Hello,

We sell household appliances online under our own brand, and want to add a robot vacuum cleaner that maps rooms with a spinning laser range finder. Our buyers have pets, hard floors and short carpets. We expect to sell 20,000 a year.

The body may be 360 mm across at most, not counting soft bristles, and must turn round between chair legs 400 mm apart. It has to pass under furniture with 110 mm of clearance and weigh no more than 3.5 kg. It must cross door sills of 18 mm, stop at stairs, and clean along walls on either side. We want 0.25 m/s, 2,700 Pa at the fan and a rated power of 30 W in normal cleaning. One charge should last 45 minutes with everything at full power, and recharging may take five hours. The bin should take 0.45 litre, or 0.2 kg of dust.

It must use the battery pack that we stock as a spare (71 x 37 x 37 mm, 14.8 V, 2,600 mAh) and our present dock. The dock gives 19 V and 1 A through two sprung contacts, 80 mm apart, which meet the robot 12 mm above the floor and 48 mm behind its front edge. It also sends an infrared beacon.

The robot travels by courier in its own carton with the battery fitted, and must survive a drop of 0.8 m on any face. Most of our returns are for scratched tops and brushes bound up with hair. Owners must be able to clear the brushes without tools, and change the battery with a screwdriver.

It has to pass IEC 60335-2-2. The maker moulds plastics and assembles small appliances by hand. It has no paint line.

Regards

# The design

**What the home and the courier ask**

With 0.2 kg of dust I design for 3.3 kg, or 32 N. Three cases set the sizes: an 18 mm sill, a stair edge met at full speed, and the carton's fall. If the packing yields 15 mm, a 0.8 m drop means about 0.8 / 0.015 = 53 g. The 0.2 kg battery then pushes on its cover with about 100 N.

**A round body that can turn where it stands**

A D-shaped body would bring a wide mouth close to the wall. But at 360 mm across, with its wheels in the middle, its front corners swing on a radius of 255, a circle of 510 between legs 400 apart. A D that can turn there is only 280 across and has 70,000 mm2 of plan. A round body of 320 has 80,000 and turns in 325. So the body is round, with the wheels on its diameter, a caster ahead and the bin behind. Battery and fan lie side by side ahead of the axle, with the main board over the front.

**A laser turret under 110 mm**

The laser needs a clear slot all round. Standing the whole unit on the top panel would bring the robot to 115 mm. I sink its base 20 mm into the body, so that only the lenses look out, between 78 and 87 above the floor. The top of the guard is then at 95.

A fixed guard on three posts takes the knocks, more than 3 clear of the spinning head. A thin ball bearing carries the head and a round belt turns it. Coils 0.3 apart pass the power, since wires can't follow endless turning. The guard has no switch, so a low sofa edge that catches it trips nothing. That stays open: the controller must see from the laser's map that the robot is stuck, or the guard needs a switch.

**Over the sill**

The underside is 10 above the floor. When an 18 mm strip lies 80 behind the axle, the body rests on it and on the caster, 111 ahead of the axle. The axle is then lifted by 8 x 111 / 191 = 4.6 mm, and fixed wheels would hang clear. Each wheel therefore sits on a swing arm that can drop 26. Its spring pulls with 11.4 N at 42 above the pivot, which gives 11.4 x 42 / 55.5 = 8.6 N at the tyre.

To climb 18 mm, a 70 mm wheel carrying half the weight needs 16.2 N x 30.6 mm = 0.50 N m. A 3 W motor through 61:1 gives 0.8 at its peak, and 0.22 in steady running at 82 rpm, or 0.3 m/s. At the peak the last gear pair carries 0.8 / 0.0147 = 54 N on teeth 4.2 wide, roughly 50 MPa at the root. So the output gear is glass-filled nylon and the gear that drives it is sintered bronze. The two gears before them are acetal and plain nylon.

The tread's gaps run straight across, to hook the sill's edge. At the front the underside rises as a 10 degree cone, and a keel leads the sill down onto the caster's bowl.

**Stairs**

The front drop sensor looks down 33 ahead of the caster's contact. Stopping in that distance takes 0.3² / (2 x 0.033) = 1.4 m/s2, or 0.08 N m a wheel, well inside the rating. The gentle 0.5 m/s2 at which the wheels speed up would need 90 mm, so this stop must not be ramped like a start. Two more sensors look down outside the wheels.

In reverse the tyres are the first to reach the edge. Braking then lightens the nose as a start does, so this stop must keep to 0.5 m/s2, and from 0.3 m/s it would need 90 mm. So a sensor looks down 52 behind each tyre's contact, and the robot reverses at 0.15 m/s at most. It then stops in 0.15² / (2 x 0.5) = 0.023 m, or 23 mm.

**Dirt, hair and walls**

The mouth is 146 wide, so 87 mm on each side lies outside it. One side brush would leave one of these strips unswept, so there are two. Each reaches 163 from the middle, past the body's edge, and back in beyond the edge of the mouth.

The roller carries two rubber blades and four bristle rows. It turns at 1,300 rpm from an 8 W motor through 6.9:1, with 0.04 N m in steady running and 0.25 at its peak. Its housing floats on a pivot, rising 5 and sinking 1.3, so that it follows carpet. Pinching two finger wells frees the guard, and the roller then tilts out of its square drive. The side brushes pull off a snap shaft.

**Air from the floor to the side grille**

A silicone bellows joins the floating housing to the bin. The filter sits in the bin's lid, and clean air goes through a duct to the fan and out by a box behind the left grille. No duct section is under 280 mm2, and the 66 grille holes add up to 350. The bought blower is rated 18 W and 2,700 Pa. The bin slides out to the rear, which leaves the top in one piece. Its latch keeps two foam seals squeezed by 1 mm.

**The bumper**

It floats on four pegs and can back 3.5. Its two switches stand at 45 degrees: a hit from one side trips one, and a hit from ahead trips both.

**A top that arrives unscratched**

A polycarbonate top would save about 0.24 kg, but it scratches. I take 3.2 mm toughened glass, 0.47 kg. Over 40 degrees the plastic deck grows about 0.3 mm more than the glass at the bead's radius, so the glass is held by elastic adhesive 0.8 thick in a groove and rests dry elsewhere. If the packing holds only the shell in a fall onto the top, the glass pulls with 0.47 x 53 x 9.8 = 240 N on 4,900 mm2 of bead, only 0.05 MPa.

**Battery and leads**

A rocker switch cuts every drive for the journey, and a 5 A fuse guards the pack's supply. The chassis and battery cover are flame-retardant PC-ABS. The cover hooks in with two tongues and has two screws. Charging at 0.74 A needs 2.6 / 0.74 = 3.5 hours plus the tail. Plugs that could do harm in each other's socket differ in series or number of poles. Leads to the wheel arms and roller housing have slack.

**Tools for 20,000 a year**

At a shot a minute, a single-cavity mould makes a year's pieces in 333 hours, so the plastic pieces are injection moulded. Most of their walls have 0.6 degrees of draft, and slides form the openings that face sideways. With no paint line, colour is in the plastic and gates go where they are hidden or can be cut flush.

- Shell, bumper and turret guard are PC-ABS, against knocks. The bin's tub is PC, and most inner pieces are ABS.
- Gear cases are glass-filled nylon.
- Foams are die-cut, axles cold-headed, and bumper springs stamped from stainless strip.
- Motors, gearmotors, fan, bearings, laser core, filter and glass are bought.

**Building and opening it**

Wheel arms, roller module, fan, duct, main board and laser drop into the chassis from above. Each arm's pin goes in from the side and is trapped by a cover. The shell closes with eight screws from below, then the glass is laid. Battery, brushes, roller and guard go in from underneath, where the owner reaches them.

**Check against the brief**

- Width 320 of 360 and turning circle 325 of 400: met. The bristles reach further, but bend.
- Height 95 of 110: met.
- Mass 3.1 kg: an estimate, to be weighed.
- Sill of 18 mm: torque is enough, 0.8 N m for 0.50. Grip isn't shown: friction alone would need a coefficient of 30.6 / 17 = 1.8, so the tread has to hook. The crossing is to be tested, above all at a slant, and deeper blocks fitted if the tyres slip.
- Stairs: to be tested, going forward and in reverse. Backward the robot needs 23 mm of the 52 between the rear sensors and the tyres' contact.
- Walls: the bristles reach 3 mm past the body on both sides. The only wall sensor is on the right, so following a wall on the left by laser is to be tested, and a second sensor added if it fails.
- Speed 0.3 m/s for 0.25: met.
- 2,700 Pa: met at full power by the fan's rating, missed in normal cleaning. There is less at the mouth.
- 30 W in normal cleaning: not shown, even at the cost of pressure. The sum rests on estimates and comes within 2% of the limit, so the draw must be measured. Everything at full power draws 2.7 A, or 40 W. In normal cleaning the controller holds the fan at three quarters of its speed, where it takes 18 x 0.75³ = 7.6 W. With all else at full power that makes 40 - 18 + 7.6 = 29.6 W. The fan then gives only 2,700 x 0.75² = 1,500 Pa. Does the buyer accept that there? If not, a fan has to be found that gives 2,700 Pa on 8 W.
- Run time at full power: 2.6 / 2.7 = 58 minutes for 45 with a new pack, met.
- Recharge in about four hours: to be tested.
- Bin: 13,000 mm2 x 51 mm, less 0.12 litre for the filter's box, is about 0.54 litre for 0.45. Met.
- Pack: 71 x 37 x 37 in a bay of 74 x 38.8 x 37.6, met. The buyer must confirm its plug and thermistor.
- Dock contacts: 80 apart and 48 behind the front edge, met. The pads lie 11.3 above the floor, not 12, and must rise unless the dock's springs allow for it. Two receivers await the beacon, whose code I need from the buyer.
- Brushes without tools, battery with a screwdriver: met. How much hair the brushes wind up is to be tested.
- Carton drop and IEC 60335-2-2: to be tested. The packing is still to be drawn. It must yield 15 mm and not rub the turret's aluminium disc.

Weak spots that remain:

- The nose is light with a full bin, so the wheels speed up at only 0.5 m/s2.
- On a sill the arms can drop for a moment, so a lifted robot stops its wheels only after a second. I accept that for the wheels alone: the roller and side brushes can catch fingers, so the first signal from a lift switch cuts their current and shorts their motors, which brakes them. They may therefore pause on a sill.
- Play in the arm's pivot can use up most of the 2 mm beside the tyre. Before tooling, the tolerances must be summed and the well widened to suit.
- The bumper's trim under a hard kick, and the snap catches of lid and guard, still need proving.

The model below still lacks a fan that gives 2,700 Pa within the 30 W of normal cleaning.

design.py (build123d, millimetres) builds the pieces and their assembly, and ends with product, the parts list, where each made piece names the folder of its shop programs. Its other words: bodies: what moves as one, the first standing still; joins: how the copies of a body hold; joints: a tree, each at 0 in the pose drawn; after: joints that move first; stops: copies that meet at the end of a range; couples: gears, screws, belts and cables; followers: pushed along until they touch; rolls: how it runs on the floor; springs: their two ends; cables: drawn only; order: each copy with the way it comes from, and how far; show: about six seconds of the product at work; comes_out: pulls right out; along: threaded on before the wire is fixed; slings: cloth or cord fast to two bodies; bends: pressed aside as the other moves; limbs: a latch, tab or flap that bends as part of its piece; yearly: how many are made in a year; spec: the ratings, loads, sizes and flows of such a product; turn: leaves its place by turning; drives: what moves each axis; tools: tool points with their payload. Part 1 of 5:

FILE: design.py
"""+x is the robot's right, +y is forward."""
from functools import cache
from math import acos, asin, atan2, cos, degrees, hypot, pi, radians, sin, sqrt, tan

from build123d import *


SIDES = (1, -1)  # right, left
DRAFT = 0.6
SLOPE = tan(radians(DRAFT))
SHUT_DRAFT = 3  # of edges along which the halves of a mould shut on each other
PLAY = 0.3  # round covers and between moulded pieces that pass each other
PILOT = {2.2: 1.8, 2.6: 2.1, 2.9: 2.4}  # cored holes for thread-forming screws
CLEAR = {2: 2.2, 2.2: 2.4, 2.5: 2.7, 2.6: 2.9, 2.9: 3.2, 3: 3.2}
SUNK_HEAD = {2.2: 4.2, 2.6: 5.0}
POST_D = 5.2

# Body
BODY_R = 157.5
UNDER_Z, FLOOR_Z = 10, 13
COVER_Z, LEDGE_Z = 12, 15  # top of the flush covers, and of the floor above them
RIM_Z, SKIRT_Z, TOP_Z, GLASS_Z = 21.8, 18, 74, 76
DECK_Z, SEAT_Z = 70, 72.8  # underside of the deck, and the seat of the 3.2 mm glass
CHAMFER_R, CHAMFER_Z = 141, 17.3
FRONT_R = 146
RAMP_R, RAMP_ANGLE, RAMP_Y, RAMP_BLEND = 103, 10, 71, 30  # the whole front rises as a cone, which runs out ahead of the wheel covers
BEVEL_R, BEVEL_ANGLE = 142.3, 50  # from the cone up to the bumper's lower edge
NOSE_X, NOSE_Y, KEEL_X, KEEL = 12.7, 148.8, 25, [(105, 11), (140, 15.2), (149.3, 21.5)]  # y, z: a 21 mm sill slides down the keel onto the caster's bowl
GAP_X, GAP_Y, GAP_SLANT, GAP = 146, -5, 24, 5  # the slanted gap between shell and bumper
SHELL_WALL = 2.3
GLASS_R, BEZEL_R = 146.5, 149
BEAD_R, BEAD_T = (128, 134), 0.8  # groove for the bead of elastic adhesive that holds the glass, and lets the deck grow under it
WELLS = [(65, 118), (115.5, 77), (148, -13), (118.5, -88.5)]  # screw wells of the right half
WELL_Z = 52
ROOT_FILLET = 1.1  # where walls and ribs meet the floor and each other
RIB_T, RIBS = 2.2, [(0, 58, 82, 28), (0, 27, 11, 27), (43, 66, 11, 27)]  # from x, to x, at y, up to z
WELL_WALL_X, WELL_WALL_Y, WELL_WALL_Z, WELL_RIB = (97.7, 100.7), 15, 45, (128, -41.5)  # a wheel well's inner wall, and the rib behind the tyre: to x, at y
SPEAKER_ANGLE, SPEAKER_Z, SPEAKER_R, GRILLE_PITCH, GRILLE_HOLE = -17, 51.5, 145, 2.8, 1.3
ROCKER_ANGLE, ROCKER_Z, ROCKER_R, ROCKER_OPENING, ROCKER_OPENING_Z = -28.5, 28.7, 150.2, 22, (20.7, 39)
ROCKER_CUT = (8.5, 13.5)  # KCD11 panel cut-out
VENT_ANGLE, VENT_Z, VENT_STEP, VENT_PITCH, VENT_HOLE, VENT_COLUMNS, VENT_ROWS = 203, 45, 1.8, 5.2, 2.6, 11, 6
KEY_Y, KEY_SIZE, KEY_X = 113, (34, 14.5), 8.6
KEY_BOARD_Z, KEY_BOARD_T, KEY_SCREW_X, TACT_H, KEY_GAP, TACT_TRAVEL = 64.5, 1.2, 23, 1.5, 0.35, 0.25
KEY_TRAVEL = KEY_GAP + TACT_TRAVEL
DOME_D, DOME_T, DOME_Z = 4, 0.06, TACT_H - TACT_TRAVEL
CUSHION, CUSHION_FITTED = (8, 7, 4), 3

# Underside
PAD_X, PAD_Y, PAD_Z, PAD_TILT, PAD_SIZE, PAD_T, PAD_TAB, PAD_FRAME = 40, 114, 11.7, 7, 20, 0.4, 6, 22.5
BATTERY_COVER = [(-12, 26), (74, 26), (74, 70), (64.5, 79.5), (-12, 79.5)]
BATTERY_SCREWS = [(59, 76), (9.5, 76)]
BATTERY_AT, BATTERY_BAY, BATTERY_ROOF_Z, BATTERY_LEAD = (31, 51), (74, 38.8), 49.6, (36, 76.4)  # four 18650 cells, two by two
PACK_L, PACK_PAD, PLUG_ROOF_Z, BATTERY_SOCKET = 71, (10, 10, 2), (30, 32.4), (15, 5.4)
PLUG_POCKET_X, PULL_TAB_X, TONGUE_X, TONGUE = (15, 46), (16.5, 27), (8, 58), (10, 2.5)
BRUSH_PLATE = [(59, 87.5), (77, 70.3), (135, 70.3), (135, 135), (59, 135)]
BRUSH_PLATE_SCREWS = [(73.5, 118.5), (109, 85.5), (64, 90)]
PLATE_BOSS = 2.3  # the plate bears on a level boss at each screw
WHEEL_COVER = [(76, 40), (82, 27.8), (99, 27.8), (99, 39), (138, 39), (138, 68.3), (76, 68.3)]
WHEEL_COVER_SCREWS = [(89, 64.5), (85.5, 31.7)]
COVER_CLIP_R = 143.6
EAR_LEDGE = [(136, 39), (146, 39), (146, 42), (132, 58.5), (130, 55)]  # the floor between a wheel cover's seat and the rim
DROP_SIZE = (22, 6, 9)
DROP_SENSORS = [(0, 144.2, 22.3, 0), (143.3, 29, 12.5, 90), (-143.3, 29, 12.5, 90), (115.5, -52, 12.5, 0), (-115.5, -52, 12.5, 0)]  # x, y, z, turn; the last two look down behind the tyres

# Bumper, about its own centre
BUMPER_Y, BUMPER_R, BUMPER_WALL, BUMPER_TRAVEL = 2, 157.9, 2.7, 3.5
BUMPER_LIP_R, BUMPER_FLANGE_R, BUMPER_FLANGE_Z = 151.8, 146, 67.6
TRIM_Z, TRIM_TOP_Z, TRIM_IN_R, BAND_R, BAND_Z, BAND_END_Y = 22, 25, 150, 159.4, 36, 5.2
TRIM_SCREW_R, TRIM_SCREW_ANGLES = 155.4, (4.5, 43, 79, 101, 137, 175.5)
TRIM_SLOTS = (1.2, 0.8, 0, 0, 0.8, 1.2)  # travel of each screw in the trim; the two at the front locate it
WINDOW_Z, WINDOW_R, WINDOW_T, WINDOW_END_Y, WINDOW_CORNER = (37, 63), 156.5, 1, 11, 2.5
SIGHT_X, SIGHT_Z = 25, (42, 58)
WALL_SENSOR, WALL_ANGLE, WALL_Z = (7, 14, 5), 28, 46  # it looks out through the window on the right
STRIP_Z, STRIP_T, STRIP_END, STRIP_CORNER = (26, 33), 1, 7, 3
BUMPER_PEGS, PEG_D = [(42, 137), (142.6, 5)], 4
BUMPER_SHIFT, BUMPER_NEST, BUMPER_YAW = 2.5, 1.2, 0.5  # it floats so far to each side, and backs so far on the way
LEAF_T, LEAF_H, LEAF_Y, LEAF_Z, LEAF_SCREW, LEAF_FOOT, LEAF_BEND = 0.3, 8, 143.5, 36.2, (22, 137.8), 8, 1.2
LEAF_ROOT_X, LEAF_RISE, LEAF_L, LEAF_TIP, LEAF_TIP_ANGLE = 27.2, 3, 31, 4, 45
LEAF_PEG, LEAF_PEG_D, LEAF_LEAD = (11, LEAF_SCREW[1]), 2.5, (6, 3.5)  # the peg clocks the foot; the blade's top slopes, to let the bumper down over it
SWITCH_SIZE, SWITCH_PITCH = (12.8, 6.5, 5.8), 6.5  # subminiature microswitch
SWITCH_TIP, SWITCH_SWING = (7, 9.45), 18  # the free end of its lever, from between its holes
BUMPER_SWITCH, LIFT_SWITCH = (55.5, 127.5, 44, -45), (94, 23, 23, 0)  # x, y, z, turn
STRIKER_W, STRIKER_T, STRIKER_Z, STRIKER_LEAD = 10, 2, 42, (1.2, 2.5)
STRIKER_REST, LEVER_PRESET = 9, 3.5  # its face, from the switch's holes: at rest it takes up so many degrees of the lever's idle travel

# Drive wheels; the gear case is drawn along its train, from the axle and from its inner face
TYRE_D, TYRE_W, TYRE_X, TREAD, TREAD_BLOCKS, RIM_D = 70, 18, 103, 1.2, 28, 64.2
BLOCK_L, BLOCK_SLANT, TREAD_GROOVE = 4, 1.6, (3.7, 5)  # the grooves' edges, from the tyre's middle
AXLE_Z = TYRE_D / 2
CASE_X, CASE_DEPTH, CASE_WALL, CASE_R, CASE_END_R = 122, 13, 1.5, 15, 17.7
FINE, COARSE = 0.5, 0.7  # modules
PINION_TEETH, WHEEL_TEETH, LAST_PINION_TEETH, OUTPUT_TEETH, SHIFT, BACKLASH = 12, 48, 11, 42, 0.3, 0.1
SECOND_U = COARSE * (LAST_PINION_TEETH + OUTPUT_TEETH) / 2
FIRST_U = SECOND_U + FINE * (PINION_TEETH + WHEEL_TEETH) / 2
MOTOR_U = FIRST_U + FINE * (PINION_TEETH + WHEEL_TEETH) / 2
GEAR_LEVELS = ((2.2, 4.7), (5.1, 8.1), (8.5, 12.7))
GATE_ROOM = 0.5  # relief for the vestige of a turning piece's gate
CASE_SCREWS = [(60.8, 0), ((FIRST_U + SECOND_U) / 2, -13), (-11.3, 14.7)]
WHEEL_MOTOR = (24.4, 30.8, 17)  # 370 can: diameter, length, screw pitch
ARM_PIVOT, PIVOT_LUGS, LUG_D = (55.5, 17), ((103.5, 107.5), (124.6, 127.2)), 7
ARM_PIN_L, PIVOT_CORE, PIVOT_BORE = 22, 2.6, 3.1  # the arm's bore is cored small and reamed straight, so that the pin guides it at both ends
PIVOT_ENDS = (PIVOT_LUGS[0][1] + PLAY - CASE_X, PIVOT_LUGS[1][0] - PLAY - CASE_X)
HORN, HORN_PEG_D, SPRING_X, SPRING_POST_Y, WHEEL_SPRING_D, WHEEL_SPRING_WIRE = (50, 24), 4, 131, -28, 7, 0.8
AXLE_D, AXLE_END_D, BUSH_D, BUSH_L, BUSH_LEVELS = 5, 4.5, 8, 4, (-8.1, 4)
HUB_BOSS, HUB_FILLET, HUB_DRAFT = 10.6, 0.9, 1
TYRE_GAP = 2  # beside the tyre, for the play of the arm's pivot and of the axle
WHEEL_WELL = [(TYRE_X - TYRE_GAP, -39.8), (122, -39.8), (122, -21.5), (138.2, -21.5), (138.2, 44.5), (TYRE_X - TYRE_GAP, 44.5)]
PIVOT_WELL, CRADLE_X = [(105.5, 52.2), (129.2, 52.2), (129.2, 60), (105.5, 60)], (114, 117)
STOP_EDGE = (ARM_PIVOT[0] - WHEEL_WELL[-1][1], ARM_PIVOT[1] - LEDGE_Z)  # the arm drops until it lies on the front edge of the well
ARM_SWING = round(degrees(atan2(STOP_EDGE[1], STOP_EDGE[0]) + asin((AXLE_Z - CASE_R - ARM_PIVOT[1]) / hypot(*STOP_EDGE))), 1)
SPRING_Z = AXLE_Z + HORN[1]
SPRING_ENDS = (SPRING_POST_Y + POST_D / 2 + 0.1, HORN[0] - HORN_PEG_D / 2)

# Caster
CASTER_Y, SOCKET_D, SOCKET_Z, FORK_D, TRAIL = 116, 46.5, 31, 41, 5
CASTER_D, CASTER_W, CASTER_END_D, CASTER_PIN = 23, 20, 17, (2, 26)
CASTER_NECK = 1.9  # of the fork's slots, through which the pin snaps
STEM_D, STEM_Z, STEM_BOSS_Z = 4, 24.7, 41

# Side brushes
BRUSH_X, BRUSH_Y, BRUSH_RECESS_D, BRUSH_REACH, BRUSH_ARM, BRUSH_POSE = 91.5, 92, 28, 72, 30, 41
TUFT_D, TUFT_R, TUFT_Z, TUFT_DIP, TUFT_BEND, BRUSH_SQUARE = 2.4, 22, 5.2, 9, 3.5, 4.5
GEARMOTOR_Z, GEARMOTOR_U, GEARMOTOR_EAR, GEARMOTOR_EAR_Z, GEARMOTOR_TURN = 22, 20.4, 17.5, 28, 17

# Main roller
ROLLER_Y, ROLLER_Z, ROLLER_R, ROLLER_X, CORE_R, CHEVRON = -18, 19.5, 19.45, 71, 8.5, 3.5
TUNNEL_R, TUNNEL_WALL, TUNNEL_X, GUARD_Z = 21, 2.5, 76, 9.5
GUARD_X, GUARD_Y, MOUTH_X, MOUTH_Y, SKID_Z = 92, (-60, 7.3), 73, (-37, 0), 3.5
WIRE_X, WIRE_Z, WIRE_L = 22, 8, 45
LATCH_X, LATCH_Y, HOOK_X = (26.6, 47), (-59, -45.4), 55
LATCH_LEG, LATCH_WALL, LATCH_BARB, LATCH_LAP, LEDGE_TOP_Z = 1.1, 2, 1.2, 1.5, 11.6
FLOAT_Y, FLOAT_DROP, FLOAT_SWING, FLOAT_ARM, TRUNNION_D, STRAP_PITCH = 20, 2, 7.5, (36.3, 40.3), 4, 10.6
SADDLE_X, SADDLE_Z = 33, ROLLER_Z + TRUNNION_D / 2 + 0.2
THROAT_X, THROAT_Z, THROAT_END_Y, BOOT_PORT = 23, (22, 40), -47.5, (25, 22, 42)  # throat and boot lie between the guard's latches, which rise past them
THROAT_LEAD, THROAT_BARB, THROAT_BARB_X = 2.5, 0.9, 18
BOOT_WALL, BOOT_RECESS, BOOT_LIP = 1, 1.45, 0.75
FOLDS, FOLD_PITCH, FOLD_OUT, FOLD_IN = 3, 4.2, 2.2, 1  # the boot's crests and valleys, from the throat's outline
ROLLER_MODULE, ROLLER_TEETH, TRAIN_ANGLE = 0.6, (14, 56, 21, 36), 44  # motor, idler wheel, idler pinion, drive gear
IDLER_U = ROLLER_MODULE * (ROLLER_TEETH[2] + ROLLER_TEETH[3]) / 2
ROLLER_MOTOR_U = IDLER_U + ROLLER_MODULE * (ROLLER_TEETH[0] + ROLLER_TEETH[1]) / 2
ROLLER_CASE_X, ROLLER_CASE_DEPTH, ROLLER_FLOOR = TUNNEL_X + TUNNEL_WALL, 9.8, 1.7
ROLLER_LEVELS, IDLER_PIN = ((2, 6), (6.3, 9.1)), (1.2, 10)  # the pin's end and length
ROLLER_MOUNTS = [(14, ROLLER_Z), (-25, 45.5)]  # y, z
ROLLER_LID_SCREWS = [(1, 15), (33, -15.5), (50, 0)]
ROLLER_MOTOR = (27.7, 38, 16)  # 385 can: diameter, length, screw pitch
DRIVE_SQUARE, FLANGE_D, FLANGE_T, END_CAP_R, END_CAP_L = 5.3, 23, 1.7, 8, 8.2

# Lidar
LIDAR_Y, CAP_R, CAP_Z, HEIGHT, DISC_R, DISC_T = 45, 39.5, 87, 95, 38, 0.5
COLLAR_R, COLLAR_Z, RING_R, COLLAR_IN_R = 47, 78, 52, 32
CAP_POST_R, CAP_POST_ANGLES, CAP_POST_Z = 35.5, (-35, 108, 215), 76.5
HEAD_R, HEAD_Z, LENS_Z, LENSES = 30, 89, 82.5, ((-11, 5), (11, 7))
LIDAR_BASE_Z, LIDAR_BEARING_Z, LIDAR_EAR_R, LIDAR_EAR_ANGLES = (64.5, 66.5), 59.5, 36, (25, 110, 240, 300)
BELT_Z, BELT_D, TABLE_R, TABLE_Z, PULLEY_R, LIDAR_MOTOR_V = 69.8, 1.5, 29, 71, 4.5, -42
LIDAR_MOTOR = (24.4, 12.3, 16)  # 300 can: diameter, length, screw pitch
CORE_SCREWS, HOOD_SCREWS, HOOD_WALL, PICK_UP = [(-17, -8), (17, -8)], [(0, 21), (0, -21)], 1.6, (18.3, 3)

# Fan and air duct
FAN_AT, FAN_R, FAN_Z, FAN_EYE_D, FAN_EAR_R, FAN_EAR_ANGLES = (-43, 55), 30, (32, 48), 24, 36, (80, 160, 300)
FAN_PORT = (-79.5, -61.5, 11, 34)
GROMMET_L = 8
DUCT_Z, DUCT_WALL, DUCT_FILLET = (49.3, 65.3), 1.8, 1.2
INTAKE_X, PORT_TOP_Z = (-59, -25), 63
EXHAUST = [(-57.2, 36), (-82, 36), (-82, 12), (-97, -6), (-97, -27.6), (-103, -33.6), (-142, -33.6), (-121, -80.5), (-103.2, -60.6), (-72.1, -60.6), (-57.2, -45.7)]
PLENUM_R, PLENUM_W, PLENUM_Z, PLENUM_WALL = (137, 154.4), 56, 28, 2.2  # the box behind the grille
FOAM_SIZE, FOAM_R = (52, 35.5, 6), 145.5
DUCT_SCREWS = [(-86.5, 13.5), (-110.5, -77.5)]
FAN_SEAL_T, BIN_SEAL_T, SEAL_SEAT = 2, 3.5, 1.5  # the latched bin squeezes its two soft seals by 1 mm

# Dust bin
BAY_X, BULKHEAD_Y = 99.5, -65.8
BIN_X, BIN_Y, BIN_Z, BIN_TOP_Z, BIN_WALL, BIN_SEAM = 99.2, -66.25, 64, 66, 2.8, 45
RAIL_X, RAIL_END_Y, BIN_OVERTRAVEL = 92, -100, 1  # it can be pushed so far past its place, to let the barb rise
BUTTON_X, BUTTON_Z, BUTTON_Y, BUTTON_TRAVEL = 17, (38, 60), -136, 4
BIN_SPRING_Y, BIN_SPRING_Z, BIN_SPRING_D, BIN_SPRING_WIRE, BIN_SCREW = -146, 17.5, 7, 0.6, (39, -145)
BIN_SCREW_Z, BIN_GATE = 17, (0, -91)
BIN_FILLET = 1.2
BARB_X, BARB_R, BARB_Y, BARB_Z = 7, 154.65, -141.5, 68.6  # its back follows the shell's rim
GUIDE_X, GUIDE_Y, GUIDE_Z = 19, (-151.5, -147.5), (24, 63.8)  # the button's two rails
CATCH_X, CATCH_Y, CATCH_Z, CATCH_T, CATCH_GRIP, CATCH_PLAY, CATCH_SWING = 14, -131.8, 50, 1.2, 1, 0.3, 7  # the lid's spring catch, and the cap's edge that it snaps under
THUMB_X, THUMB_Y = 8, -138.8
LID_HINGE, KNUCKLE_R, KNUCKLE_X, LID_END_Y, LID_SWING = (-63.9, BIN_Z), 2, (80, 88, 96), -124, 270.8  # the open lid lies on the bin's front
LID_PIN_D, LID_PIN_L, LID_SEAL_T, REBATE_Z = 1.5, 16, 2.5, 62.45
FILTER_BOX, FILTER_Z, INLET, INLET_WALL = (60, -112, -71.3), (40, 50), (THROAT_X, 23, 39), 3.6

# Boards
BOARD_Z, BOARD_T = 54.5, 1.6
BOARD_EDGE = [(78, 84), (78, 109), (60, 109), (60, 124), (50, 134)]
BOARD_SCREWS = [(52, 96), (15, 127)]
BOARD_HOLE = 2.9
SENSOR_BOARD, SENSOR_BOARD_Y, SENSOR_BOARD_Z = (58, 20), 138, 40
KEY_BOARD, KEY_PLUG_X, SENSOR_PLUG = (54, 24), -9, (0, 5.5)
RECEIVER, EMITTER, DETECTOR, BAFFLE_SCREW, BAFFLE_DEPTH = (3.9, -4.3), (14.5, 5.5), (20.2, -4.3), (20.6, 4.5), 10.9  # on each half of the sensor board
PLUGS = {  # keyed JST sockets of the main board: x, y, turn
    "left wheel": (-67, 88, 0), "left lift": (-55, 88, 0), "fan": (-45, 88, 0), "lidar": (-33, 88, 0), "lidar motor": (-23, 88, 0),
    "keys": (-11, 88, 0), "pads": (2, 88, 0), "speaker": (12, 88, 0), "rocker": (21, 88, 0), "roller": (30, 88, 0), "battery": (43, 88, 0),
    "right lift": (55, 88, 0), "right wheel": (67, 88, 0), "left brush": (-73.5, 96.5, 90), "right brush": (73.5, 96.5, 90),
    "left rear drop": (-61, 96.5, 90), "right rear drop": (61, 96.5, 90),
    "left drop": (-67, 104.5, 0), "right drop": (67, 104.5, 0), "left bumper": (-55.5, 118, 90), "right bumper": (55.5, 118, 90),
    "sensors": (0, 129.5, 0), "front drop": (36, 129.5, 0), "wall": (48, 105, 90)}


# ---------------------------------------------------------------- sketches and features
def both(points):
    """Points of the right half and their mirror images."""
    return [(side * p[0], *p[1:]) for side in SIDES for p in points]


def polar(r, angle, centre=(0, 0)):
    return centre[0] + r * cos(radians(angle)), centre[1] + r * sin(radians(angle))


def discs(d, *centres):
    with BuildSketch() as sketch:
        with Locations(*(centres or [(0, 0)])):
            Circle(d / 2)
    return sketch.sketch


def outline(points, r=0):
    """A polygon, counter-clockwise whichever way its points run."""
    turning = sum(a[0] * b[1] - b[0] * a[1] for a, b in zip(points, [*points[1:], points[0]]))
    with BuildSketch() as sketch:
        Polygon(*(points if turning > 0 else points[::-1]), align=None)
        if r:
            fillet(sketch.vertices(), r)
    return sketch.sketch


def rect(x0, x1, y0, y1, r=0):
    return outline([(x0, y0), (x1, y0), (x1, y1), (x0, y1)], r)


def plate(width, length, at=(0, 0), r=0):
    return rect(at[0] - width / 2, at[0] + width / 2, at[1] - length / 2, at[1] + length / 2, r)


def link(a, ra, b, rb):
    """Two circles and their outer tangents."""
    way, spread = degrees(atan2(b[1] - a[1], b[0] - a[0])), degrees(acos((ra - rb) / hypot(b[0] - a[0], b[1] - a[1])))
    with BuildSketch() as sketch:
        with BuildLine():
            ThreePointArc(polar(ra, way + spread, a), polar(ra, way + 180, a), polar(ra, way - spread, a))
            Line(polar(ra, way - spread, a), polar(rb, way - spread, b))
            ThreePointArc(polar(rb, way - spread, b), polar(rb, way, b), polar(rb, way + spread, b))
            Line(polar(rb, way + spread, b), polar(ra, way + spread, a))
        make_face()
    return sketch.sketch


def pill(length, width, at=(0, 0)):
    reach = (length - width) / 2
    return link((at[0] - reach, at[1]), width / 2, (at[0] + reach, at[1]), width / 2)


def flatted(d):
    """A motor shaft with its flat."""
    return discs(d) & rect(-d, d, -d, 0.3 * d)


def wedge(start, end, r=200):
    return outline([(0, 0), *(polar(r, start + (end - start) * k / 6) for k in range(7))])


def grown(sketch, by):
    with BuildSketch() as bigger:
        offset(sketch.faces()[0], by, kind=Kind.INTERSECTION)
    return bigger.sketch


def flipped(sketch):
    face = sketch.faces()[0].mirror(Plane.YZ)
    return Sketch([face if face.normal_at().Z > 0 else -face])


def pair(sketch):
    return [sketch, flipped(sketch)]


def gear(module, teeth, shift=0.0):
    """Involute teeth, 20 degrees, each gear taking half of the backlash; one tooth lies on +x."""
    pressure, pitch = radians(20), module * teeth / 2
    base, tip, root = pitch * cos(pressure), pitch + module * (1 + shift), pitch - module * (1.25 - shift)
    involute = lambda a: tan(a) - a
    half = lambda r: degrees((module * (pi / 2 + 2 * shift * tan(pressure)) - BACKLASH / 2) / (2 * pitch) + involute(pressure) - involute(acos(min(base / r, 1))))
    flank = [root, (max(root, base) + tip) / 2 if root > base else pitch, tip]
    with BuildSketch() as sketch:
        with BuildLine():
            for k in range(teeth):
                at = 360 * k / teeth
                rising, falling = [polar(r, at - half(r)) for r in flank], [polar(r, at + half(r)) for r in flank[::-1]]
                ThreePointArc(*rising)
                Line(rising[-1], falling[0])
                ThreePointArc(*falling)
                Line(falling[-1], polar(root, at + 360 / teeth - half(root)))
        make_face()
    return sketch.sketch


def prisms(sketches, z0, z1, draft=DRAFT, on=Plane.XY):
    """Extrusions that are true to their outline at z0 and lean in toward z1 (out, if the draft is negative)."""
    solids = []
    for face in (f for s in (sketches if isinstance(sketches, list) else [sketches]) for f in s.faces()):
        solid = Solid.extrude(Pos(0, 0, z0) * face, (0, 0, z1 - z0))
        if draft:
            walls = [f for f in solid.faces() if abs(f.normal_at().Z) < 0.01]
            solid = solid.draft(walls, Plane((0, 0, z0), z_dir=(0, 0, z1 - z0)), draft)
        solids.append(on.location * solid)
    return solids


def prism(sketch, z0, z1, draft=DRAFT, on=Plane.XY):
    return prisms(sketch, z0, z1, draft, on)[0]


def turned(profile, at=(0, 0)):
    """A profile of (radius, height) revolved about an upright axis."""
    return Pos(*at) * Solid.revolve(Plane.XZ.location * outline(profile).faces()[0], 360, Axis.Z)


def pad(sketches, z0, z1, draft=DRAFT, on=Plane.XY):
    add(prisms(sketches, z0, z1, draft, on))


def pocket(sketches, z0, z1, draft=DRAFT, on=Plane.XY):
    add(prisms(sketches, z0, z1, draft, on), mode=Mode.SUBTRACT)


def lies_at(edge, z):
    return all(abs((edge @ t).Z - z) < 0.001 for t in (0, 0.5, 1))


def hollows(sketches, z0, z1, floor, r, draft=DRAFT):
    """Pockets whose floor, at one of the two levels, meets the walls in a radius."""
    add([s.fillet(r, [e for e in s.edges() if lies_at(e, floor)]) for s in prisms(sketches, z0, z1, draft)], mode=Mode.SUBTRACT)


def inside_corners(piece, where):
    """The sharp inside edges of a piece, among those that `where` picks."""
    sides, corners = {}, []
    for face in piece.faces():
        for edge in face.edges():
            sides.setdefault(edge, []).append(face)
    for edge, faces in sides.items():
        if len(faces) == 2 and where(edge):
            at = edge @ 0.5
            a, b = (face.normal_at(at) for face in faces)
            if a.dot(b) < 0.9 and faces[0].distance_to(at + (b - a * a.dot(b)).normalized() * 0.05) < 0.01:
                corners.append(edge)
    return corners


def rooted(sketches, floor, top, r):
    """Walls, ribs and bosses that rise from a level floor in a radius."""
    solids = []
    for face in (f for s in sketches for f in s.faces()):
        wall = prism(face, floor, top).fuse(prism(grown(face, r + 0.1), floor - 0.5, floor, 0)).solid()
        solids.append(wall.fillet(r, inside_corners(wall, lambda e: lies_at(e, floor))))
    return solids


def bores(d, centres, z0, z1, on=Plane.XY):
    pocket(discs(d, *centres), z0, z1, 0, on)


def posts(spots, root, screw, d=POST_D, depth=9):
    """Screw posts from their root level to each (x, y, tip), with cored pilot holes and lead-ins."""
    add([prism(discs(d, (x, y)), tip, root, -DRAFT) for x, y, tip in spots])
    r = PILOT[screw] / 2
    holes = [(x, y, tip, 1 if root > tip else -1) for x, y, tip in spots]
    add([turned([(0, z), (r + 0.3, z), (r, z + 0.4 * way), (r - depth * SLOPE, z + depth * way), (0, z + depth * way)], (x, y)) for x, y, z, way in holes], mode=Mode.SUBTRACT)


def lead_ins(d, centres, z, way, size=0.4, on=Plane.XY):
    """Chamfers at the mouths of holes that run from level z in direction `way`."""
    cone = [(0, z - way), (d / 2 + size, z - way), (d / 2 + size, z), (d / 2 - 0.2, z + way * (size + 0.2)), (0, z + way * (size + 0.2))]
    add([on.location * turned(cone, at) for at in centres], mode=Mode.SUBTRACT)


def countersinks(screw, centres, face, inward, depth):
    head, shank = SUNK_HEAD[screw] / 2, CLEAR[screw] / 2
    levels = [face + inward * v for v in (-3, 0, head - shank, depth)]
    add([turned([(0, levels[0]), (head, levels[0]), (head, levels[1]), (shank, levels[2]), (shank, levels[3]), (0, levels[3])], at) for at in centres], mode=Mode.SUBTRACT)


def slotted_countersink(screw, at, way, travel, face, depth):
    """It opens downward, and lets its screw move along `way`."""
    head, shank, place = SUNK_HEAD[screw], CLEAR[screw], Pos(*at) * Rot(0, 0, way)
    pocket(place * pill(head + travel, head), face, face + (head - shank) / 2, 45)
    pocket(place * pill(shank + travel, shank), face, face + depth, 0)


def left_hand(piece):
    with BuildPart() as twin:
        add(piece.mirror(Plane.YZ))
    return twin.part


ACROSS = Plane.YZ  # sketch in y and z, depth along x
ASTERN = Plane.XZ  # sketch in x and z, depth along -y


# ---------------------------------------------------------------- chassis and covers
def behind_gap(shift=0.0):
    """All that lies behind the slanted gaps, moved forward by `shift`."""
    far = GAP_Y + shift - 30 * tan(radians(GAP_SLANT))
    return outline([(-GAP_X - 30, far), (-GAP_X, GAP_Y + shift), (GAP_X, GAP_Y + shift), (GAP_X + 30, far), (GAP_X + 30, -180), (-GAP_X - 30, -180)])


def cover_outline(points, more=0.0):
    return (grown(outline(points), more) if more else outline(points)) & discs(2 * (COVER_CLIP_R + min(more, 1)))


def front_outline(less=0.0):
    """The front of the floor pan, with ears and a nose for the drop sensors."""
    ear = outline([(125.5, 16.4), (147.9, 16.4), (147.9, 41.6), (125.5, 68.7)])
    edge = discs(2 * (FRONT_R - less)) + pair(grown(ear, -less) if less else ear)
    return (edge if less else edge + rect(-NOSE_X, NOSE_X, 140, NOSE_Y)) & rect(-170, 170, GAP_Y - 1 - less, 170)


def ramp_z(x, y=0):
    return UNDER_Z + max(hypot(x, y) - RAMP_R, 0) * tan(radians(RAMP_ANGLE))


def bevel_z(r):
    return ramp_z(BEVEL_R) + (r - BEVEL_R) * tan(radians(BEVEL_ANGLE))


def blend(lift):
    """All that lies under the slope in which the ramp runs out toward the rear."""
    line = [(RAMP_Y - 10, UNDER_Z), (RAMP_Y, UNDER_Z), (170, UNDER_Z + (170 - RAMP_Y) * tan(radians(RAMP_BLEND)))]
    return prism(outline([(RAMP_Y - 10, -1), *((y, z + lift) for y, z in line), (170, -1)]), -170, 170, 0, ACROSS)


def ramp(lift, reach=160):
    """All that lies under the front of the underside, once this is raised by `lift`."""
    return turned([(0, 0), (0, UNDER_Z + lift), (RAMP_R, UNDER_Z + lift), (reach, ramp_z(reach) + lift), (reach, 0)]) & blend(lift)


def bevel(lift):
    return turned([(135, bevel_z(135) + lift), (160, bevel_z(160) + lift), (160, bevel_z(135) + lift)]) & blend(lift)


def keel(half):
    return prism(outline([*KEEL, (KEEL[-1][0], RIM_Z + 9), (KEEL[0][0], RIM_Z + 9)]), -half, half, 0, ACROSS)


def pad_place(side):
    return Pos(side * PAD_X, PAD_Y, PAD_Z) * Rot(PAD_TILT, 0, 0)


def tongue_windows():
    return prisms([plate(TONGUE[0] + 2 * PLAY, 4.5, (x, BATTERY_COVER[0][1] + 2.25 - PLAY)) for x in TONGUE_X], COVER_Z - 1, LEDGE_Z + ROOT_FILLET + 0.1, 0)


def gearmotor_place(side):
    return Pos(side * BRUSH_X, BRUSH_Y) * Rot(0, 0, 90 - side * (90 + GEARMOTOR_TURN))


SWITCH_SCREW, SWITCH_PEG = both([(SWITCH_PITCH / 2, 0)])


def switch_place(x, y, z, turn, side=1):
    """The one on the left lies on its other side."""
    return Pos(side * x, y, z + (side < 0) * SWITCH_SIZE[2]) * Rot(0, 90 - 90 * side, 0) * Rot(0, 0, turn)


def on_switch(switch, at):
    """Where a point of the right-hand switch lies in the plan."""
    return tuple((switch_place(*switch) * Pos(*at)).position)[:2]


GEARMOTOR_EARS = [(-GEARMOTOR_U / 2, k * GEARMOTOR_EAR) for k in SIDES]
GEARMOTOR_SCREWS = [tuple((gearmotor_place(side) * Pos(*ear)).position)[:2] for side in SIDES for ear in GEARMOTOR_EARS]
FAN_MOUNTS = [polar(FAN_EAR_R, a, FAN_AT) for a in FAN_EAR_ANGLES]
GROMMET_Z = FAN_Z[0] + 1 - GROMMET_L / 2
LIDAR_MOUNTS = [polar(LIDAR_EAR_R, a, (0, LIDAR_Y)) for a in LIDAR_EAR_ANGLES]
STRAP_SCREWS = both([(SADDLE_X, FLOAT_Y + k * STRAP_PITCH / 2) for k in SIDES])
PLATE_SCREW_Z = [ramp_z(hypot(*at) + SUNK_HEAD[2.6] / 2) + 0.1 for at in BRUSH_PLATE_SCREWS]  # each head lies just under the slope
CASTER_AT = (0, CASTER_Y)


def drop_outline(x, y, turn, more=0.0):
    return Pos(x, y) * Rot(0, 0, turn) * plate(DROP_SIZE[0] + 2 * more, DROP_SIZE[1] + 2 * more)


def boot_port(more=0.0):
    return rect(-BOOT_PORT[0] - more, BOOT_PORT[0] + more, BOOT_PORT[1] - more, BOOT_PORT[2] + more, 4 + more)


def bin_bay():
    bay = prism(rect(-BAY_X, BAY_X, -170, BULKHEAD_Y), UNDER_Z, DECK_Z, -DRAFT)
    return bay.fillet(ROOT_FILLET, [e for e in bay.edges() if abs((e @ 0.5).X) > 1 and (e @ 0.5).Y > BULKHEAD_Y])


def arm_pin_core(side):
    end, mouth = PIVOT_LUGS[1][1] - ARM_PIN_L - 0.1, PIVOT_LUGS[1][1]
    return ACROSS.location * turned([(r, side * x) for r, x in ((0, end), (1.54, end), (1.54, mouth - 0.4), (1.94, mouth), (1.94, 180), (0, 180))], ARM_PIVOT)


def pin_ways():
    """Notches in the rim, which clear the wheel arms and let their pins in."""
    return prisms(pair(rect(130, 145, ARM_PIVOT[0] - 6.5, ARM_PIVOT[0] + 2)), ARM_PIVOT[1] - 1.8, RIM_Z + 1, -SHUT_DRAFT)


def frame_outline():
    """The bin bay's front, the inner walls of the wheel wells and the ribs behind the tyres, with round inside corners."""
    (end, y), front, (inner, outer), side = WELL_RIB, BULKHEAD_Y + 3.2, WELL_WALL_X, BAY_X + 3.3
    half = [(inner, front), (inner, WELL_WALL_Y), (outer, WELL_WALL_Y), (outer, y + RIB_T / 2), (end, y + RIB_T / 2), (end, y - RIB_T / 2), (outer, y - RIB_T / 2), (outer, front), (side, front), (side, -105)]
    with BuildSketch() as frame:
        add(outline(half + [(-u, v) for u, v in half[::-1]]))
        fillet([v for v in frame.vertices() if abs(v.X) < side - 1 and BULKHEAD_Y < v.Y < 0], ROOT_FILLET + 0.3)
    return frame.sketch


def caster_dome(root):
    """It rises from the sloping floor in a radius."""
    with BuildPart() as dome:
        add(ramp(FLOOR_Z - UNDER_Z) & prism(discs(SOCKET_D + 9, CASTER_AT), root, RIM_Z, 0))
        pad(discs(SOCKET_D + 5.6, CASTER_AT), root, SOCKET_Z + 2.8)
        fillet(inside_corners(dome, lambda e: e.length > 20), ROOT_FILLET)
    return dome.part

@cache
def make_chassis():
    root = FLOOR_Z - 1
    covers = [BATTERY_COVER, WHEEL_COVER, both(WHEEL_COVER)[len(WHEEL_COVER):]]
    plates = [BRUSH_PLATE, both(BRUSH_PLATE)[len(BRUSH_PLATE):]]
    with BuildPart() as chassis:
        # floor pan, with a lip that locates the shell's skirt
        add(turned([(0, UNDER_Z), (BODY_R, UNDER_Z), (BODY_R, SKIRT_Z), (154.9, SKIRT_Z), (154.8, 21), (0, 21)]) & prism(behind_gap(), UNDER_Z, 22))
        add(turned([(0, FLOOR_Z), (CHAMFER_R - 0.5, FLOOR_Z), (152.9, SKIRT_Z), (153, 22), (0, 22)]) & prism(behind_gap(-2), FLOOR_Z, 23, -DRAFT), mode=Mode.SUBTRACT)
        pocket(wedge(179 + BIN_SEAM, 361 - BIN_SEAM), SKIRT_Z, 22, 0)
        pad(front_outline(), RIM_Z, UNDER_Z)
        pocket(front_outline(2), FLOOR_Z, 23, -DRAFT)
        pan = prism(rect(-160, 160, RAMP_Y - 1, 160) & discs(2 * FRONT_R - 2), root, RIM_Z - 0.3, 0)
        add([ramp(FLOOR_Z - UNDER_Z) & pan, bevel(FLOOR_Z - UNDER_Z) & pan])
        add([ramp(LEDGE_Z - UNDER_Z - 0.5) & seat for seat in prisms([cover_outline(c, 2.3) for c in plates], root, RIM_Z - 0.3, 0)])
        pad([cover_outline(c, 2.3) for c in covers] + pair(outline(EAR_LEDGE)), root, LEDGE_Z, 0)
        # bin bay, bulkhead and the inner walls of the wheel wells
        add(rooted([frame_outline()], FLOOR_Z, WELL_WALL_Z, ROOT_FILLET))
        pad(rect(-BAY_X - 3.3, BAY_X + 3.3, -130, BULKHEAD_Y + 3.2) & discs(2 * 153.5), FLOOR_Z, DECK_Z - 0.2)
        pad(pair(rect(*WELL_WALL_X, -24, WELL_WALL_Y)), FLOOR_Z, DECK_Z - 0.2)
        for x0, x1, y, top in RIBS:
            rib = rect(x0 or -x1, x1, y - RIB_T / 2, y + RIB_T / 2)
            add(rooted(pair(rib) if x0 else [rib], FLOOR_Z, top, ROOT_FILLET))
        # battery box, caster dome and screw wells
        add(rooted([plate(BATTERY_BAY[0] + 5.6, BATTERY_BAY[1] + 5.6, BATTERY_AT, 4.8)], LEDGE_Z, BATTERY_ROOF_Z + 2.6, ROOT_FILLET))
        pad(rect(PLUG_POCKET_X[0] - 2.5, PLUG_POCKET_X[1] + 2.5, BATTERY_LEAD[1] - 5, BATTERY_LEAD[1] + 5), root, PLUG_ROOF_Z[1])
        add(caster_dome(root))
        add(rooted([discs(8.5, CASTER_AT)], SOCKET_Z + 2.8, STEM_BOSS_Z, ROOT_FILLET))
        pad(discs(11, *both(WELLS)), root, WELL_Z)
        # sockets, pedestals and fins
        pad([drop_outline(x, y, turn, 1.4) for x, y, _, turn in DROP_SENSORS[1:]], root, DROP_SENSORS[1][2] + 7)
        pad(drop_outline(*DROP_SENSORS[0][:2], 0, 1.4), DROP_SENSORS[0][2] - 3.5, DROP_SENSORS[0][2] + 7)
        for switch in (BUMPER_SWITCH, LIFT_SWITCH):
            x, y, z, turn = switch
            pad(pair(Pos(x, y) * Rot(0, 0, turn) * plate(9.6, 2.4)), z, root, -DRAFT)
            pad(discs(2.15, *both([on_switch(switch, SWITCH_PEG)])), z, z + 2.5, 0)
            posts([(*at, z) for at in both([on_switch(switch, SWITCH_SCREW)])], root, 2.2, 4.3, 9)
        pad(discs(4.6, *both([LEAF_PEG])), LEAF_Z, root, -DRAFT)
        pad(discs(LEAF_PEG_D, *both([LEAF_PEG])), LEAF_Z, LEAF_Z + 1.5, 0)
        pad([plate(6, 6, at) & discs(2 * FRONT_R - 1) for at in both(BUMPER_PEGS)], root, RIM_Z)
        pad(discs(PEG_D, *both(BUMPER_PEGS)), RIM_Z, RIM_Z + 2.9, 0)
        pad(pair(rect(SENSOR_BOARD[0] / 2 - 2.3, SENSOR_BOARD[0] / 2 + 2, SENSOR_BOARD_Y - 2.1, SENSOR_BOARD_Y + BOARD_T + 2.1)), root, SENSOR_BOARD_Z + 13)
        pocket(plate(SENSOR_BOARD[0] + 0.2, BOARD_T + 0.2, (0, SENSOR_BOARD_Y + BOARD_T / 2)), SENSOR_BOARD_Z, 60, -DRAFT)
        pad(pair(plate(POST_D, STRAP_PITCH + POST_D, (SADDLE_X, FLOAT_Y))), SADDLE_Z, root, -DRAFT)
        pad(pair(plate(2.4, 8, (SPRING_X, SPRING_POST_Y - 5))), root, DUCT_Z[0] - 0.5)
        pad(Rot(0, 0, SPEAKER_ANGLE) * rect(SPEAKER_R - 2.6, SPEAKER_R, -7, 7), root, SPEAKER_Z + 6)
        pad(Rot(0, 0, ROCKER_ANGLE) * (rect(ROCKER_R - 2, 154, -13, 13) - rect(ROCKER_R, 160, -11, 11)), root, ROCKER_OPENING_Z[1] + 2)
        pocket(Rot(0, 0, ROCKER_ANGLE) * plate(6, ROCKER_CUT[0] + 0.05, (ROCKER_R - 1, 0)), ROCKER_Z - ROCKER_CUT[1] / 2, 50, -DRAFT)
        pad(pair(rect(54.4, 57, 104.4, 112)) + pair(rect(22.7, 25.3, 81.4, 86.6)) + pair(discs(5, (61.5, 85))), root, BOARD_Z)  # fins and posts that back the main board's sockets
        # screw posts
        posts([(*at, BOARD_Z) for at in both(BOARD_SCREWS[:1])] + [(*at, LIDAR_BASE_Z[0]) for at in LIDAR_MOUNTS[1:]] + [(*at, DUCT_Z[0]) for at in DUCT_SCREWS]
              + [(*at, SPRING_Z + 4) for at in both([(SPRING_X, SPRING_POST_Y)])], root, 2.6, depth=12)
        posts([(*at, GROMMET_Z) for at in FAN_MOUNTS] + [(*at, LEAF_Z) for at in both([LEAF_SCREW])], root, 2.6, depth=12)
        posts([(*at, BOARD_Z) for at in both(BOARD_SCREWS[1:])], SOCKET_Z + 1, 2.6, depth=12)
        posts([(*LIDAR_MOUNTS[0], LIDAR_BASE_Z[0])], BATTERY_ROOF_Z + 1, 2.6, depth=12)
        posts([(*at, GEARMOTOR_EAR_Z) for at in GEARMOTOR_SCREWS], root, 2.6, depth=7)
        pocket(discs(PILOT[2.6], *STRAP_SCREWS), SADDLE_Z, SADDLE_Z - 7.8)
        cover_screws = [(*at, UNDER_Z) for at in BATTERY_SCREWS + both(WHEEL_COVER_SCREWS)] + both([(*at, z) for at, z in zip(BRUSH_PLATE_SCREWS, PLATE_SCREW_Z)])
        add([prism(discs(POST_D + 0.2, (x, y)), z + 3, z + 9) for x, y, z in cover_screws])
        # underside: rear chamfer, front ramp with its keel, pad frames and the seats of the covers
        add(turned([(CHAMFER_R, UNDER_Z), (CHAMFER_R, 5), (165, 5), (165, CHAMFER_Z), (BODY_R, CHAMFER_Z)]) & prism(behind_gap(0.5), 4, 20, 0), mode=Mode.SUBTRACT)
        add(ramp(0) - keel(KEEL_X), mode=Mode.SUBTRACT)
        add(bevel(0) - keel(NOSE_X), mode=Mode.SUBTRACT)
        for side in SIDES:
            at, frame = (side * PAD_X, PAD_Y), Plane(pad_place(side))
            add(prism(plate(PAD_FRAME, PAD_FRAME, r=3), 0, 4, -40, frame) & ramp(1))
            add(prism(plate(16, PAD_SIZE + 3, at, 2), UNDER_Z, RIM_Z, -DRAFT) & prism(plate(40, 40), PAD_GRIP, 15, 0, frame), mode=Mode.SUBTRACT)
            pocket([plate(PAD_TAB + 0.1, 1.4, (at[0], PAD_Y - 0.15 + k * (PAD_SIZE / 2 - 0.45))) for k in SIDES], UNDER_Z - 1, RIM_Z, 0)
        add([ramp(COVER_Z - UNDER_Z + 0.15) & seat for seat in prisms([grown(outline(c), PLAY) for c in plates], UNDER_Z - 1, RIM_Z, 0)], mode=Mode.SUBTRACT)
        add([prism(discs(POST_D + 1, (side * x, y)), z, z + PLATE_BOSS, 0) for (x, y), z in zip(BRUSH_PLATE_SCREWS, PLATE_SCREW_Z) for side in SIDES], mode=Mode.SUBTRACT)
        pocket([cover_outline(c, PLAY) for c in covers], UNDER_Z - 1, COVER_Z, 0)
        # hollows and openings
        add(bin_bay(), mode=Mode.SUBTRACT)
        pad(pair(rect(RAIL_X, BAY_X + 0.5, RAIL_END_Y, BULKHEAD_Y + 0.5)), UNDER_Z, COVER_Z, 0)
        pocket(boot_port(), -BULKHEAD_Y - 4, -BULKHEAD_Y + 1, 0, ASTERN)
        pocket(boot_port(2.2), -BULKHEAD_Y - BOOT_RECESS, -BULKHEAD_Y + 1, 0, ASTERN)
        pocket(pair(rect(KNUCKLE_X[0] - 1.5, KNUCKLE_X[2] + 1.2, BULKHEAD_Y - 1, BULKHEAD_Y + 4)), BIN_Z - KNUCKLE_R - 0.6, DECK_Z, -DRAFT)  # room for the lid's hinges
        pocket(rect(INTAKE_X[0] - 0.2, INTAKE_X[1] + 0.2, BULKHEAD_Y - 1, BULKHEAD_Y + 4), DUCT_Z[0], DECK_Z, -DRAFT)
        hollows(plate(*BATTERY_BAY, BATTERY_AT, 2), COVER_Z, BATTERY_ROOF_Z, BATTERY_ROOF_Z, ROOT_FILLET)
        pocket(rect(*PLUG_POCKET_X, BATTERY_LEAD[1] - 7.8, BATTERY_LEAD[1] + 3.2, 1), COVER_Z, PLUG_ROOF_Z[0])  # for the pack's plug and pull tab
        add(tongue_windows(), mode=Mode.SUBTRACT)
        pocket([plate(TONGUE[0] + 2 * PLAY, 4, (x, BATTERY_COVER[0][1] - 2)) for x in TONGUE_X], FLOOR_Z, LEDGE_Z + 0.4, 0)
        pocket(plate(BATTERY_SOCKET[0] + 0.1, BATTERY_SOCKET[1] + 0.1, BATTERY_LEAD), *PLUG_ROOF_Z, 0)
        hollows(discs(SOCKET_D, CASTER_AT), UNDER_Z - 1, SOCKET_Z, SOCKET_Z, ROOT_FILLET + 0.3)
        bores(STEM_D + 0.2, [CASTER_AT], SOCKET_Z, STEM_BOSS_Z)
        pocket(discs(7.6, *both(WELLS)), UNDER_Z - 1, WELL_Z - 2)
        bores(CLEAR[2.9], both(WELLS), WELL_Z - 2, WELL_Z)
        pivot_well = outline(PIVOT_WELL) - rect(*CRADLE_X, 0, 100)
        pocket(pair(outline(WHEEL_WELL, 1.5)) + [well for half in pivot_well.faces() for well in pair(half)], UNDER_Z - 1, SKIRT_Z, -DRAFT)
        for side in SIDES:  # the arm lies in this cradle until its pin lifts it
            pocket(discs(LUG_D + 0.5, ARM_PIVOT), side * (CRADLE_X[0] - 0.5), side * (CRADLE_X[1] + 0.5), 0, ACROSS)
        pocket(rect(-GUARD_X - 0.5, GUARD_X + 0.5, GUARD_Y[0] - 1.3, GUARD_Y[1] + 1, 1.5), UNDER_Z, FLOOR_Z, 0)
        add(pin_ways(), mode=Mode.SUBTRACT)
        bores(10, both([(BRUSH_X, BRUSH_Y)]), COVER_Z, GEARMOTOR_Z)
        add([prism(discs(PILOT[2.6], (x, y)), z + 1, z + 9.1) for x, y, z in cover_screws], mode=Mode.SUBTRACT)
        for x, y, z, turn in DROP_SENSORS:
            pocket(drop_outline(x, y, turn), z, SOCKET_Z + 4, -DRAFT)
            pocket(drop_outline(x, y, turn, -0.8), z, UNDER_Z - 1, -DRAFT)
        # lugs of the wheel arms
        y, z = ARM_PIVOT
        lug = discs(LUG_D, ARM_PIVOT) + outline([(y - LUG_D / 2, z), (y - LUG_D / 2 - 0.1, COVER_Z), (y + 10, COVER_Z), (y + 10, LEDGE_Z - 0.5), polar(LUG_D / 2, 65, ARM_PIVOT)])
        add([prism(lug, side * (x0 - 1), side * (x1 + 1), 0, ACROSS) & prism(rect(side * x0, side * x1, y - 5, y + 12), COVER_Z, z + 5) for x0, x1 in PIVOT_LUGS for side in SIDES])
        add([arm_pin_core(side) for side in SIDES], mode=Mode.SUBTRACT)
        saddle = link((FLOAT_Y, ROLLER_Z), TRUNNION_D / 2 + 0.2, (FLOAT_Y, SADDLE_Z + 3), TRUNNION_D / 2 + 0.3)
        for side in SIDES:
            pocket(saddle, side * (SADDLE_X - 4), side * (SADDLE_X + 4), 0, ACROSS)
    return chassis.part


def make_battery_cover():
    with BuildPart() as cover:
        pad(outline(BATTERY_COVER, 2), UNDER_Z, COVER_Z, 0)
        pad(plate(BATTERY_BAY[0] - 0.4, BATTERY_BAY[1] - 0.4, BATTERY_AT, 2) - plate(BATTERY_BAY[0] - 2.8, BATTERY_BAY[1] - 2.8, BATTERY_AT, 1), COVER_Z, COVER_Z + 1.2, 0)
        rear = BATTERY_COVER[0][1]
        tongue = outline([(rear + y, z) for y, z in ((0, COVER_Z), (0, FLOOR_Z + 0.05), (-TONGUE[1], FLOOR_Z + 0.05), (-TONGUE[1], FLOOR_Z + 1.3), (0.6, FLOOR_Z + 1.7), (2.2, COVER_Z))])
        for x in TONGUE_X:  # they hook over the floor, so that the pack lies between them and the screws
            pad(tongue, x - TONGUE[0] / 2, x + TONGUE[0] / 2, 0, ACROSS)
        pocket(outline([(-4, 33), (67.5, 33), (67.5, 66), (63.5, 70), (-4, 70)], 1.5), UNDER_Z, UNDER_Z + 0.3, 0)  # seat of the rating label
        countersinks(2.6, BATTERY_SCREWS, UNDER_Z, 1, 3)
    return cover.part


@cache
def make_right_brush_plate():
    """A sheet that follows the ramp, with a crescent hump round the brush that fades out toward the rim."""
    hub, thickness = (BRUSH_X, BRUSH_Y), COVER_Z - UNDER_Z
    slope = Plane(Pos(*hub, ramp_z(*hub)) * Rot(0, 0, 45) * Rot(0, -RAMP_ANGLE, 0) * Rot(0, 0, -45))
    with BuildPart() as cover:
        with BuildSketch(slope.offset(0.6)):
            with Locations((-7.5, -0.5)):
                Ellipse(24.5, 20)
        with BuildSketch(slope.offset(-2.4)):
            Ellipse(BRUSH_RECESS_D / 2 + 1.8, BRUSH_RECESS_D / 2 + 1.5)
        loft()
        add(turned([(100, 0), (100, 5), (BEVEL_R - 1.5, ramp_z(BEVEL_R - 1.5)), (160, 24), (160, 0)]), mode=Mode.SUBTRACT)
        add(ramp(thickness - 0.5) & prism(cover_outline(BRUSH_PLATE, -0.3), 0, RIM_Z, 0), mode=Mode.INTERSECT)
        bores(BRUSH_RECESS_D, [hub], 0, RIM_Z)
        add((ramp(thickness) & prism(cover_outline(BRUSH_PLATE), 0, RIM_Z, 0)) - ramp(0))
        add(bevel(0), mode=Mode.SUBTRACT)
        bores(10, [hub], 0, RIM_Z)
        bores(7.6, WELLS[:2], 0, RIM_Z)
        for at, z in zip(BRUSH_PLATE_SCREWS, PLATE_SCREW_Z):
            pad(discs(POST_D, at), z + 0.5, z + PLATE_BOSS, 0)
            countersinks(2.6, [at], z, 1, 3)
    return cover.part


def make_left_brush_plate():
    return left_hand(make_right_brush_plate())


@cache
def make_right_wheel_cover():
    (y, z), x = ARM_PIVOT, PIVOT_LUGS[1][1] + 0.2
    with BuildPart() as cover:
        pad(cover_outline(WHEEL_COVER), UNDER_Z, COVER_Z, 0)
        pad(rect(x, x + 1.4, y - 2.5, y + 2.5), COVER_Z, z + 1.5)  # keeps the arm's pin in
        countersinks(2.6, WHEEL_COVER_SCREWS, UNDER_Z, 1, 3)
    return cover.part


def make_left_wheel_cover():
    return left_hand(make_right_wheel_cover())


PAD_GRIP, PAD_FOLD = 2.5, 2.8
PAD_TAB_Z = PAD_GRIP - PAD_T + 1.5 * PAD_T * pi / 2 + PAD_FOLD


def pad_face():
    return plate(PAD_SIZE, PAD_SIZE, r=2) - [plate(PAD_TAB + 1.6, 4 * PAD_T, (0, k * PAD_SIZE / 2)) for k in SIDES]


def make_charging_pad(folded=True):
    """A brass square whose two tabs pass through the floor, are folded over it and take the leads."""
    half, bend = PAD_SIZE / 2, PAD_T
    with BuildPart() as contact:
        pad(pad_face(), -PAD_T, 0, 0)
        for k in SIDES:
            centre = (k * (half - bend - PAD_T), bend)
            knee = (discs(2 * (bend + PAD_T), centre) - discs(2 * bend, centre)) & rect(centre[0], k * half, -PAD_T, bend)
            pad(knee, -PAD_TAB / 2, PAD_TAB / 2, 0, ACROSS)
            tab = rect(k * (half - PAD_T), k * half, bend, PAD_GRIP - bend if folded else PAD_TAB_Z)
            if folded:
                over = Pos(0, PAD_GRIP) * Rot(180, 0, 0) * knee
                tab += [-over.faces()[0], rect(centre[0], centre[0] - k * PAD_FOLD, PAD_GRIP, PAD_GRIP + PAD_T)]
            pad(tab, -PAD_TAB / 2, PAD_TAB / 2, 0, ACROSS)
    return contact.part


# ---------------------------------------------------------------- upper shell
def grille_pins(d, holes, side):
    """Holes along x through the skirt, at each (y, z)."""
    return [prism(discs(d, (y, z)), side * (sqrt(BODY_R ** 2 - y * y) - 5.5), side * 180, 0, ACROSS) for y, z in holes]


def speaker_pins():
    """37 holes of a square grid, within a circle."""
    y = polar(BODY_R, SPEAKER_ANGLE)[1]
    return grille_pins(GRILLE_HOLE, [(y + GRILLE_PITCH * i, SPEAKER_Z + GRILLE_PITCH * j) for i in range(-3, 4) for j in range(-3, 4) if hypot(i, j) < 3.5], 1)


def vent_pins():
    columns = [polar(BODY_R, VENT_ANGLE + VENT_STEP * (i - (VENT_COLUMNS - 1) / 2))[1] for i in range(VENT_COLUMNS)]
    return grille_pins(VENT_HOLE, [(y, VENT_Z + VENT_PITCH * (j - (VENT_ROWS - 1) / 2)) for y in columns for j in range(VENT_ROWS)], -1)


LIDAR_AT = (0, LIDAR_Y)
CAP_POSTS = [polar(CAP_POST_R, a) for a in CAP_POST_ANGLES]
FLOAT_STOP_Z = ROLLER_Z + (FLOAT_Y - ROLLER_Y) * sin(radians(FLOAT_SWING)) + TUNNEL_R + TUNNEL_WALL


def bin_notch(reach=200):
    return prism(wedge(180 + BIN_SEAM, 360 - BIN_SEAM, reach) - discs(280), BIN_TOP_Z + 0.4, SKIRT_Z - 1, -DRAFT)


def rocker_opening():
    ends = [polar(BODY_R, ROCKER_ANGLE + k * degrees(ROCKER_OPENING / 2 / BODY_R))[1] for k in SIDES]
    return prism(rect(*ends, *ROCKER_OPENING_Z, 1.5), 125, 180, 0, ACROSS)


SKIRT_INSIDE = [(BODY_R - SHELL_WALL - (TOP_Z - SKIRT_Z) * SLOPE, DECK_Z), (BODY_R - SHELL_WALL, SKIRT_Z)]
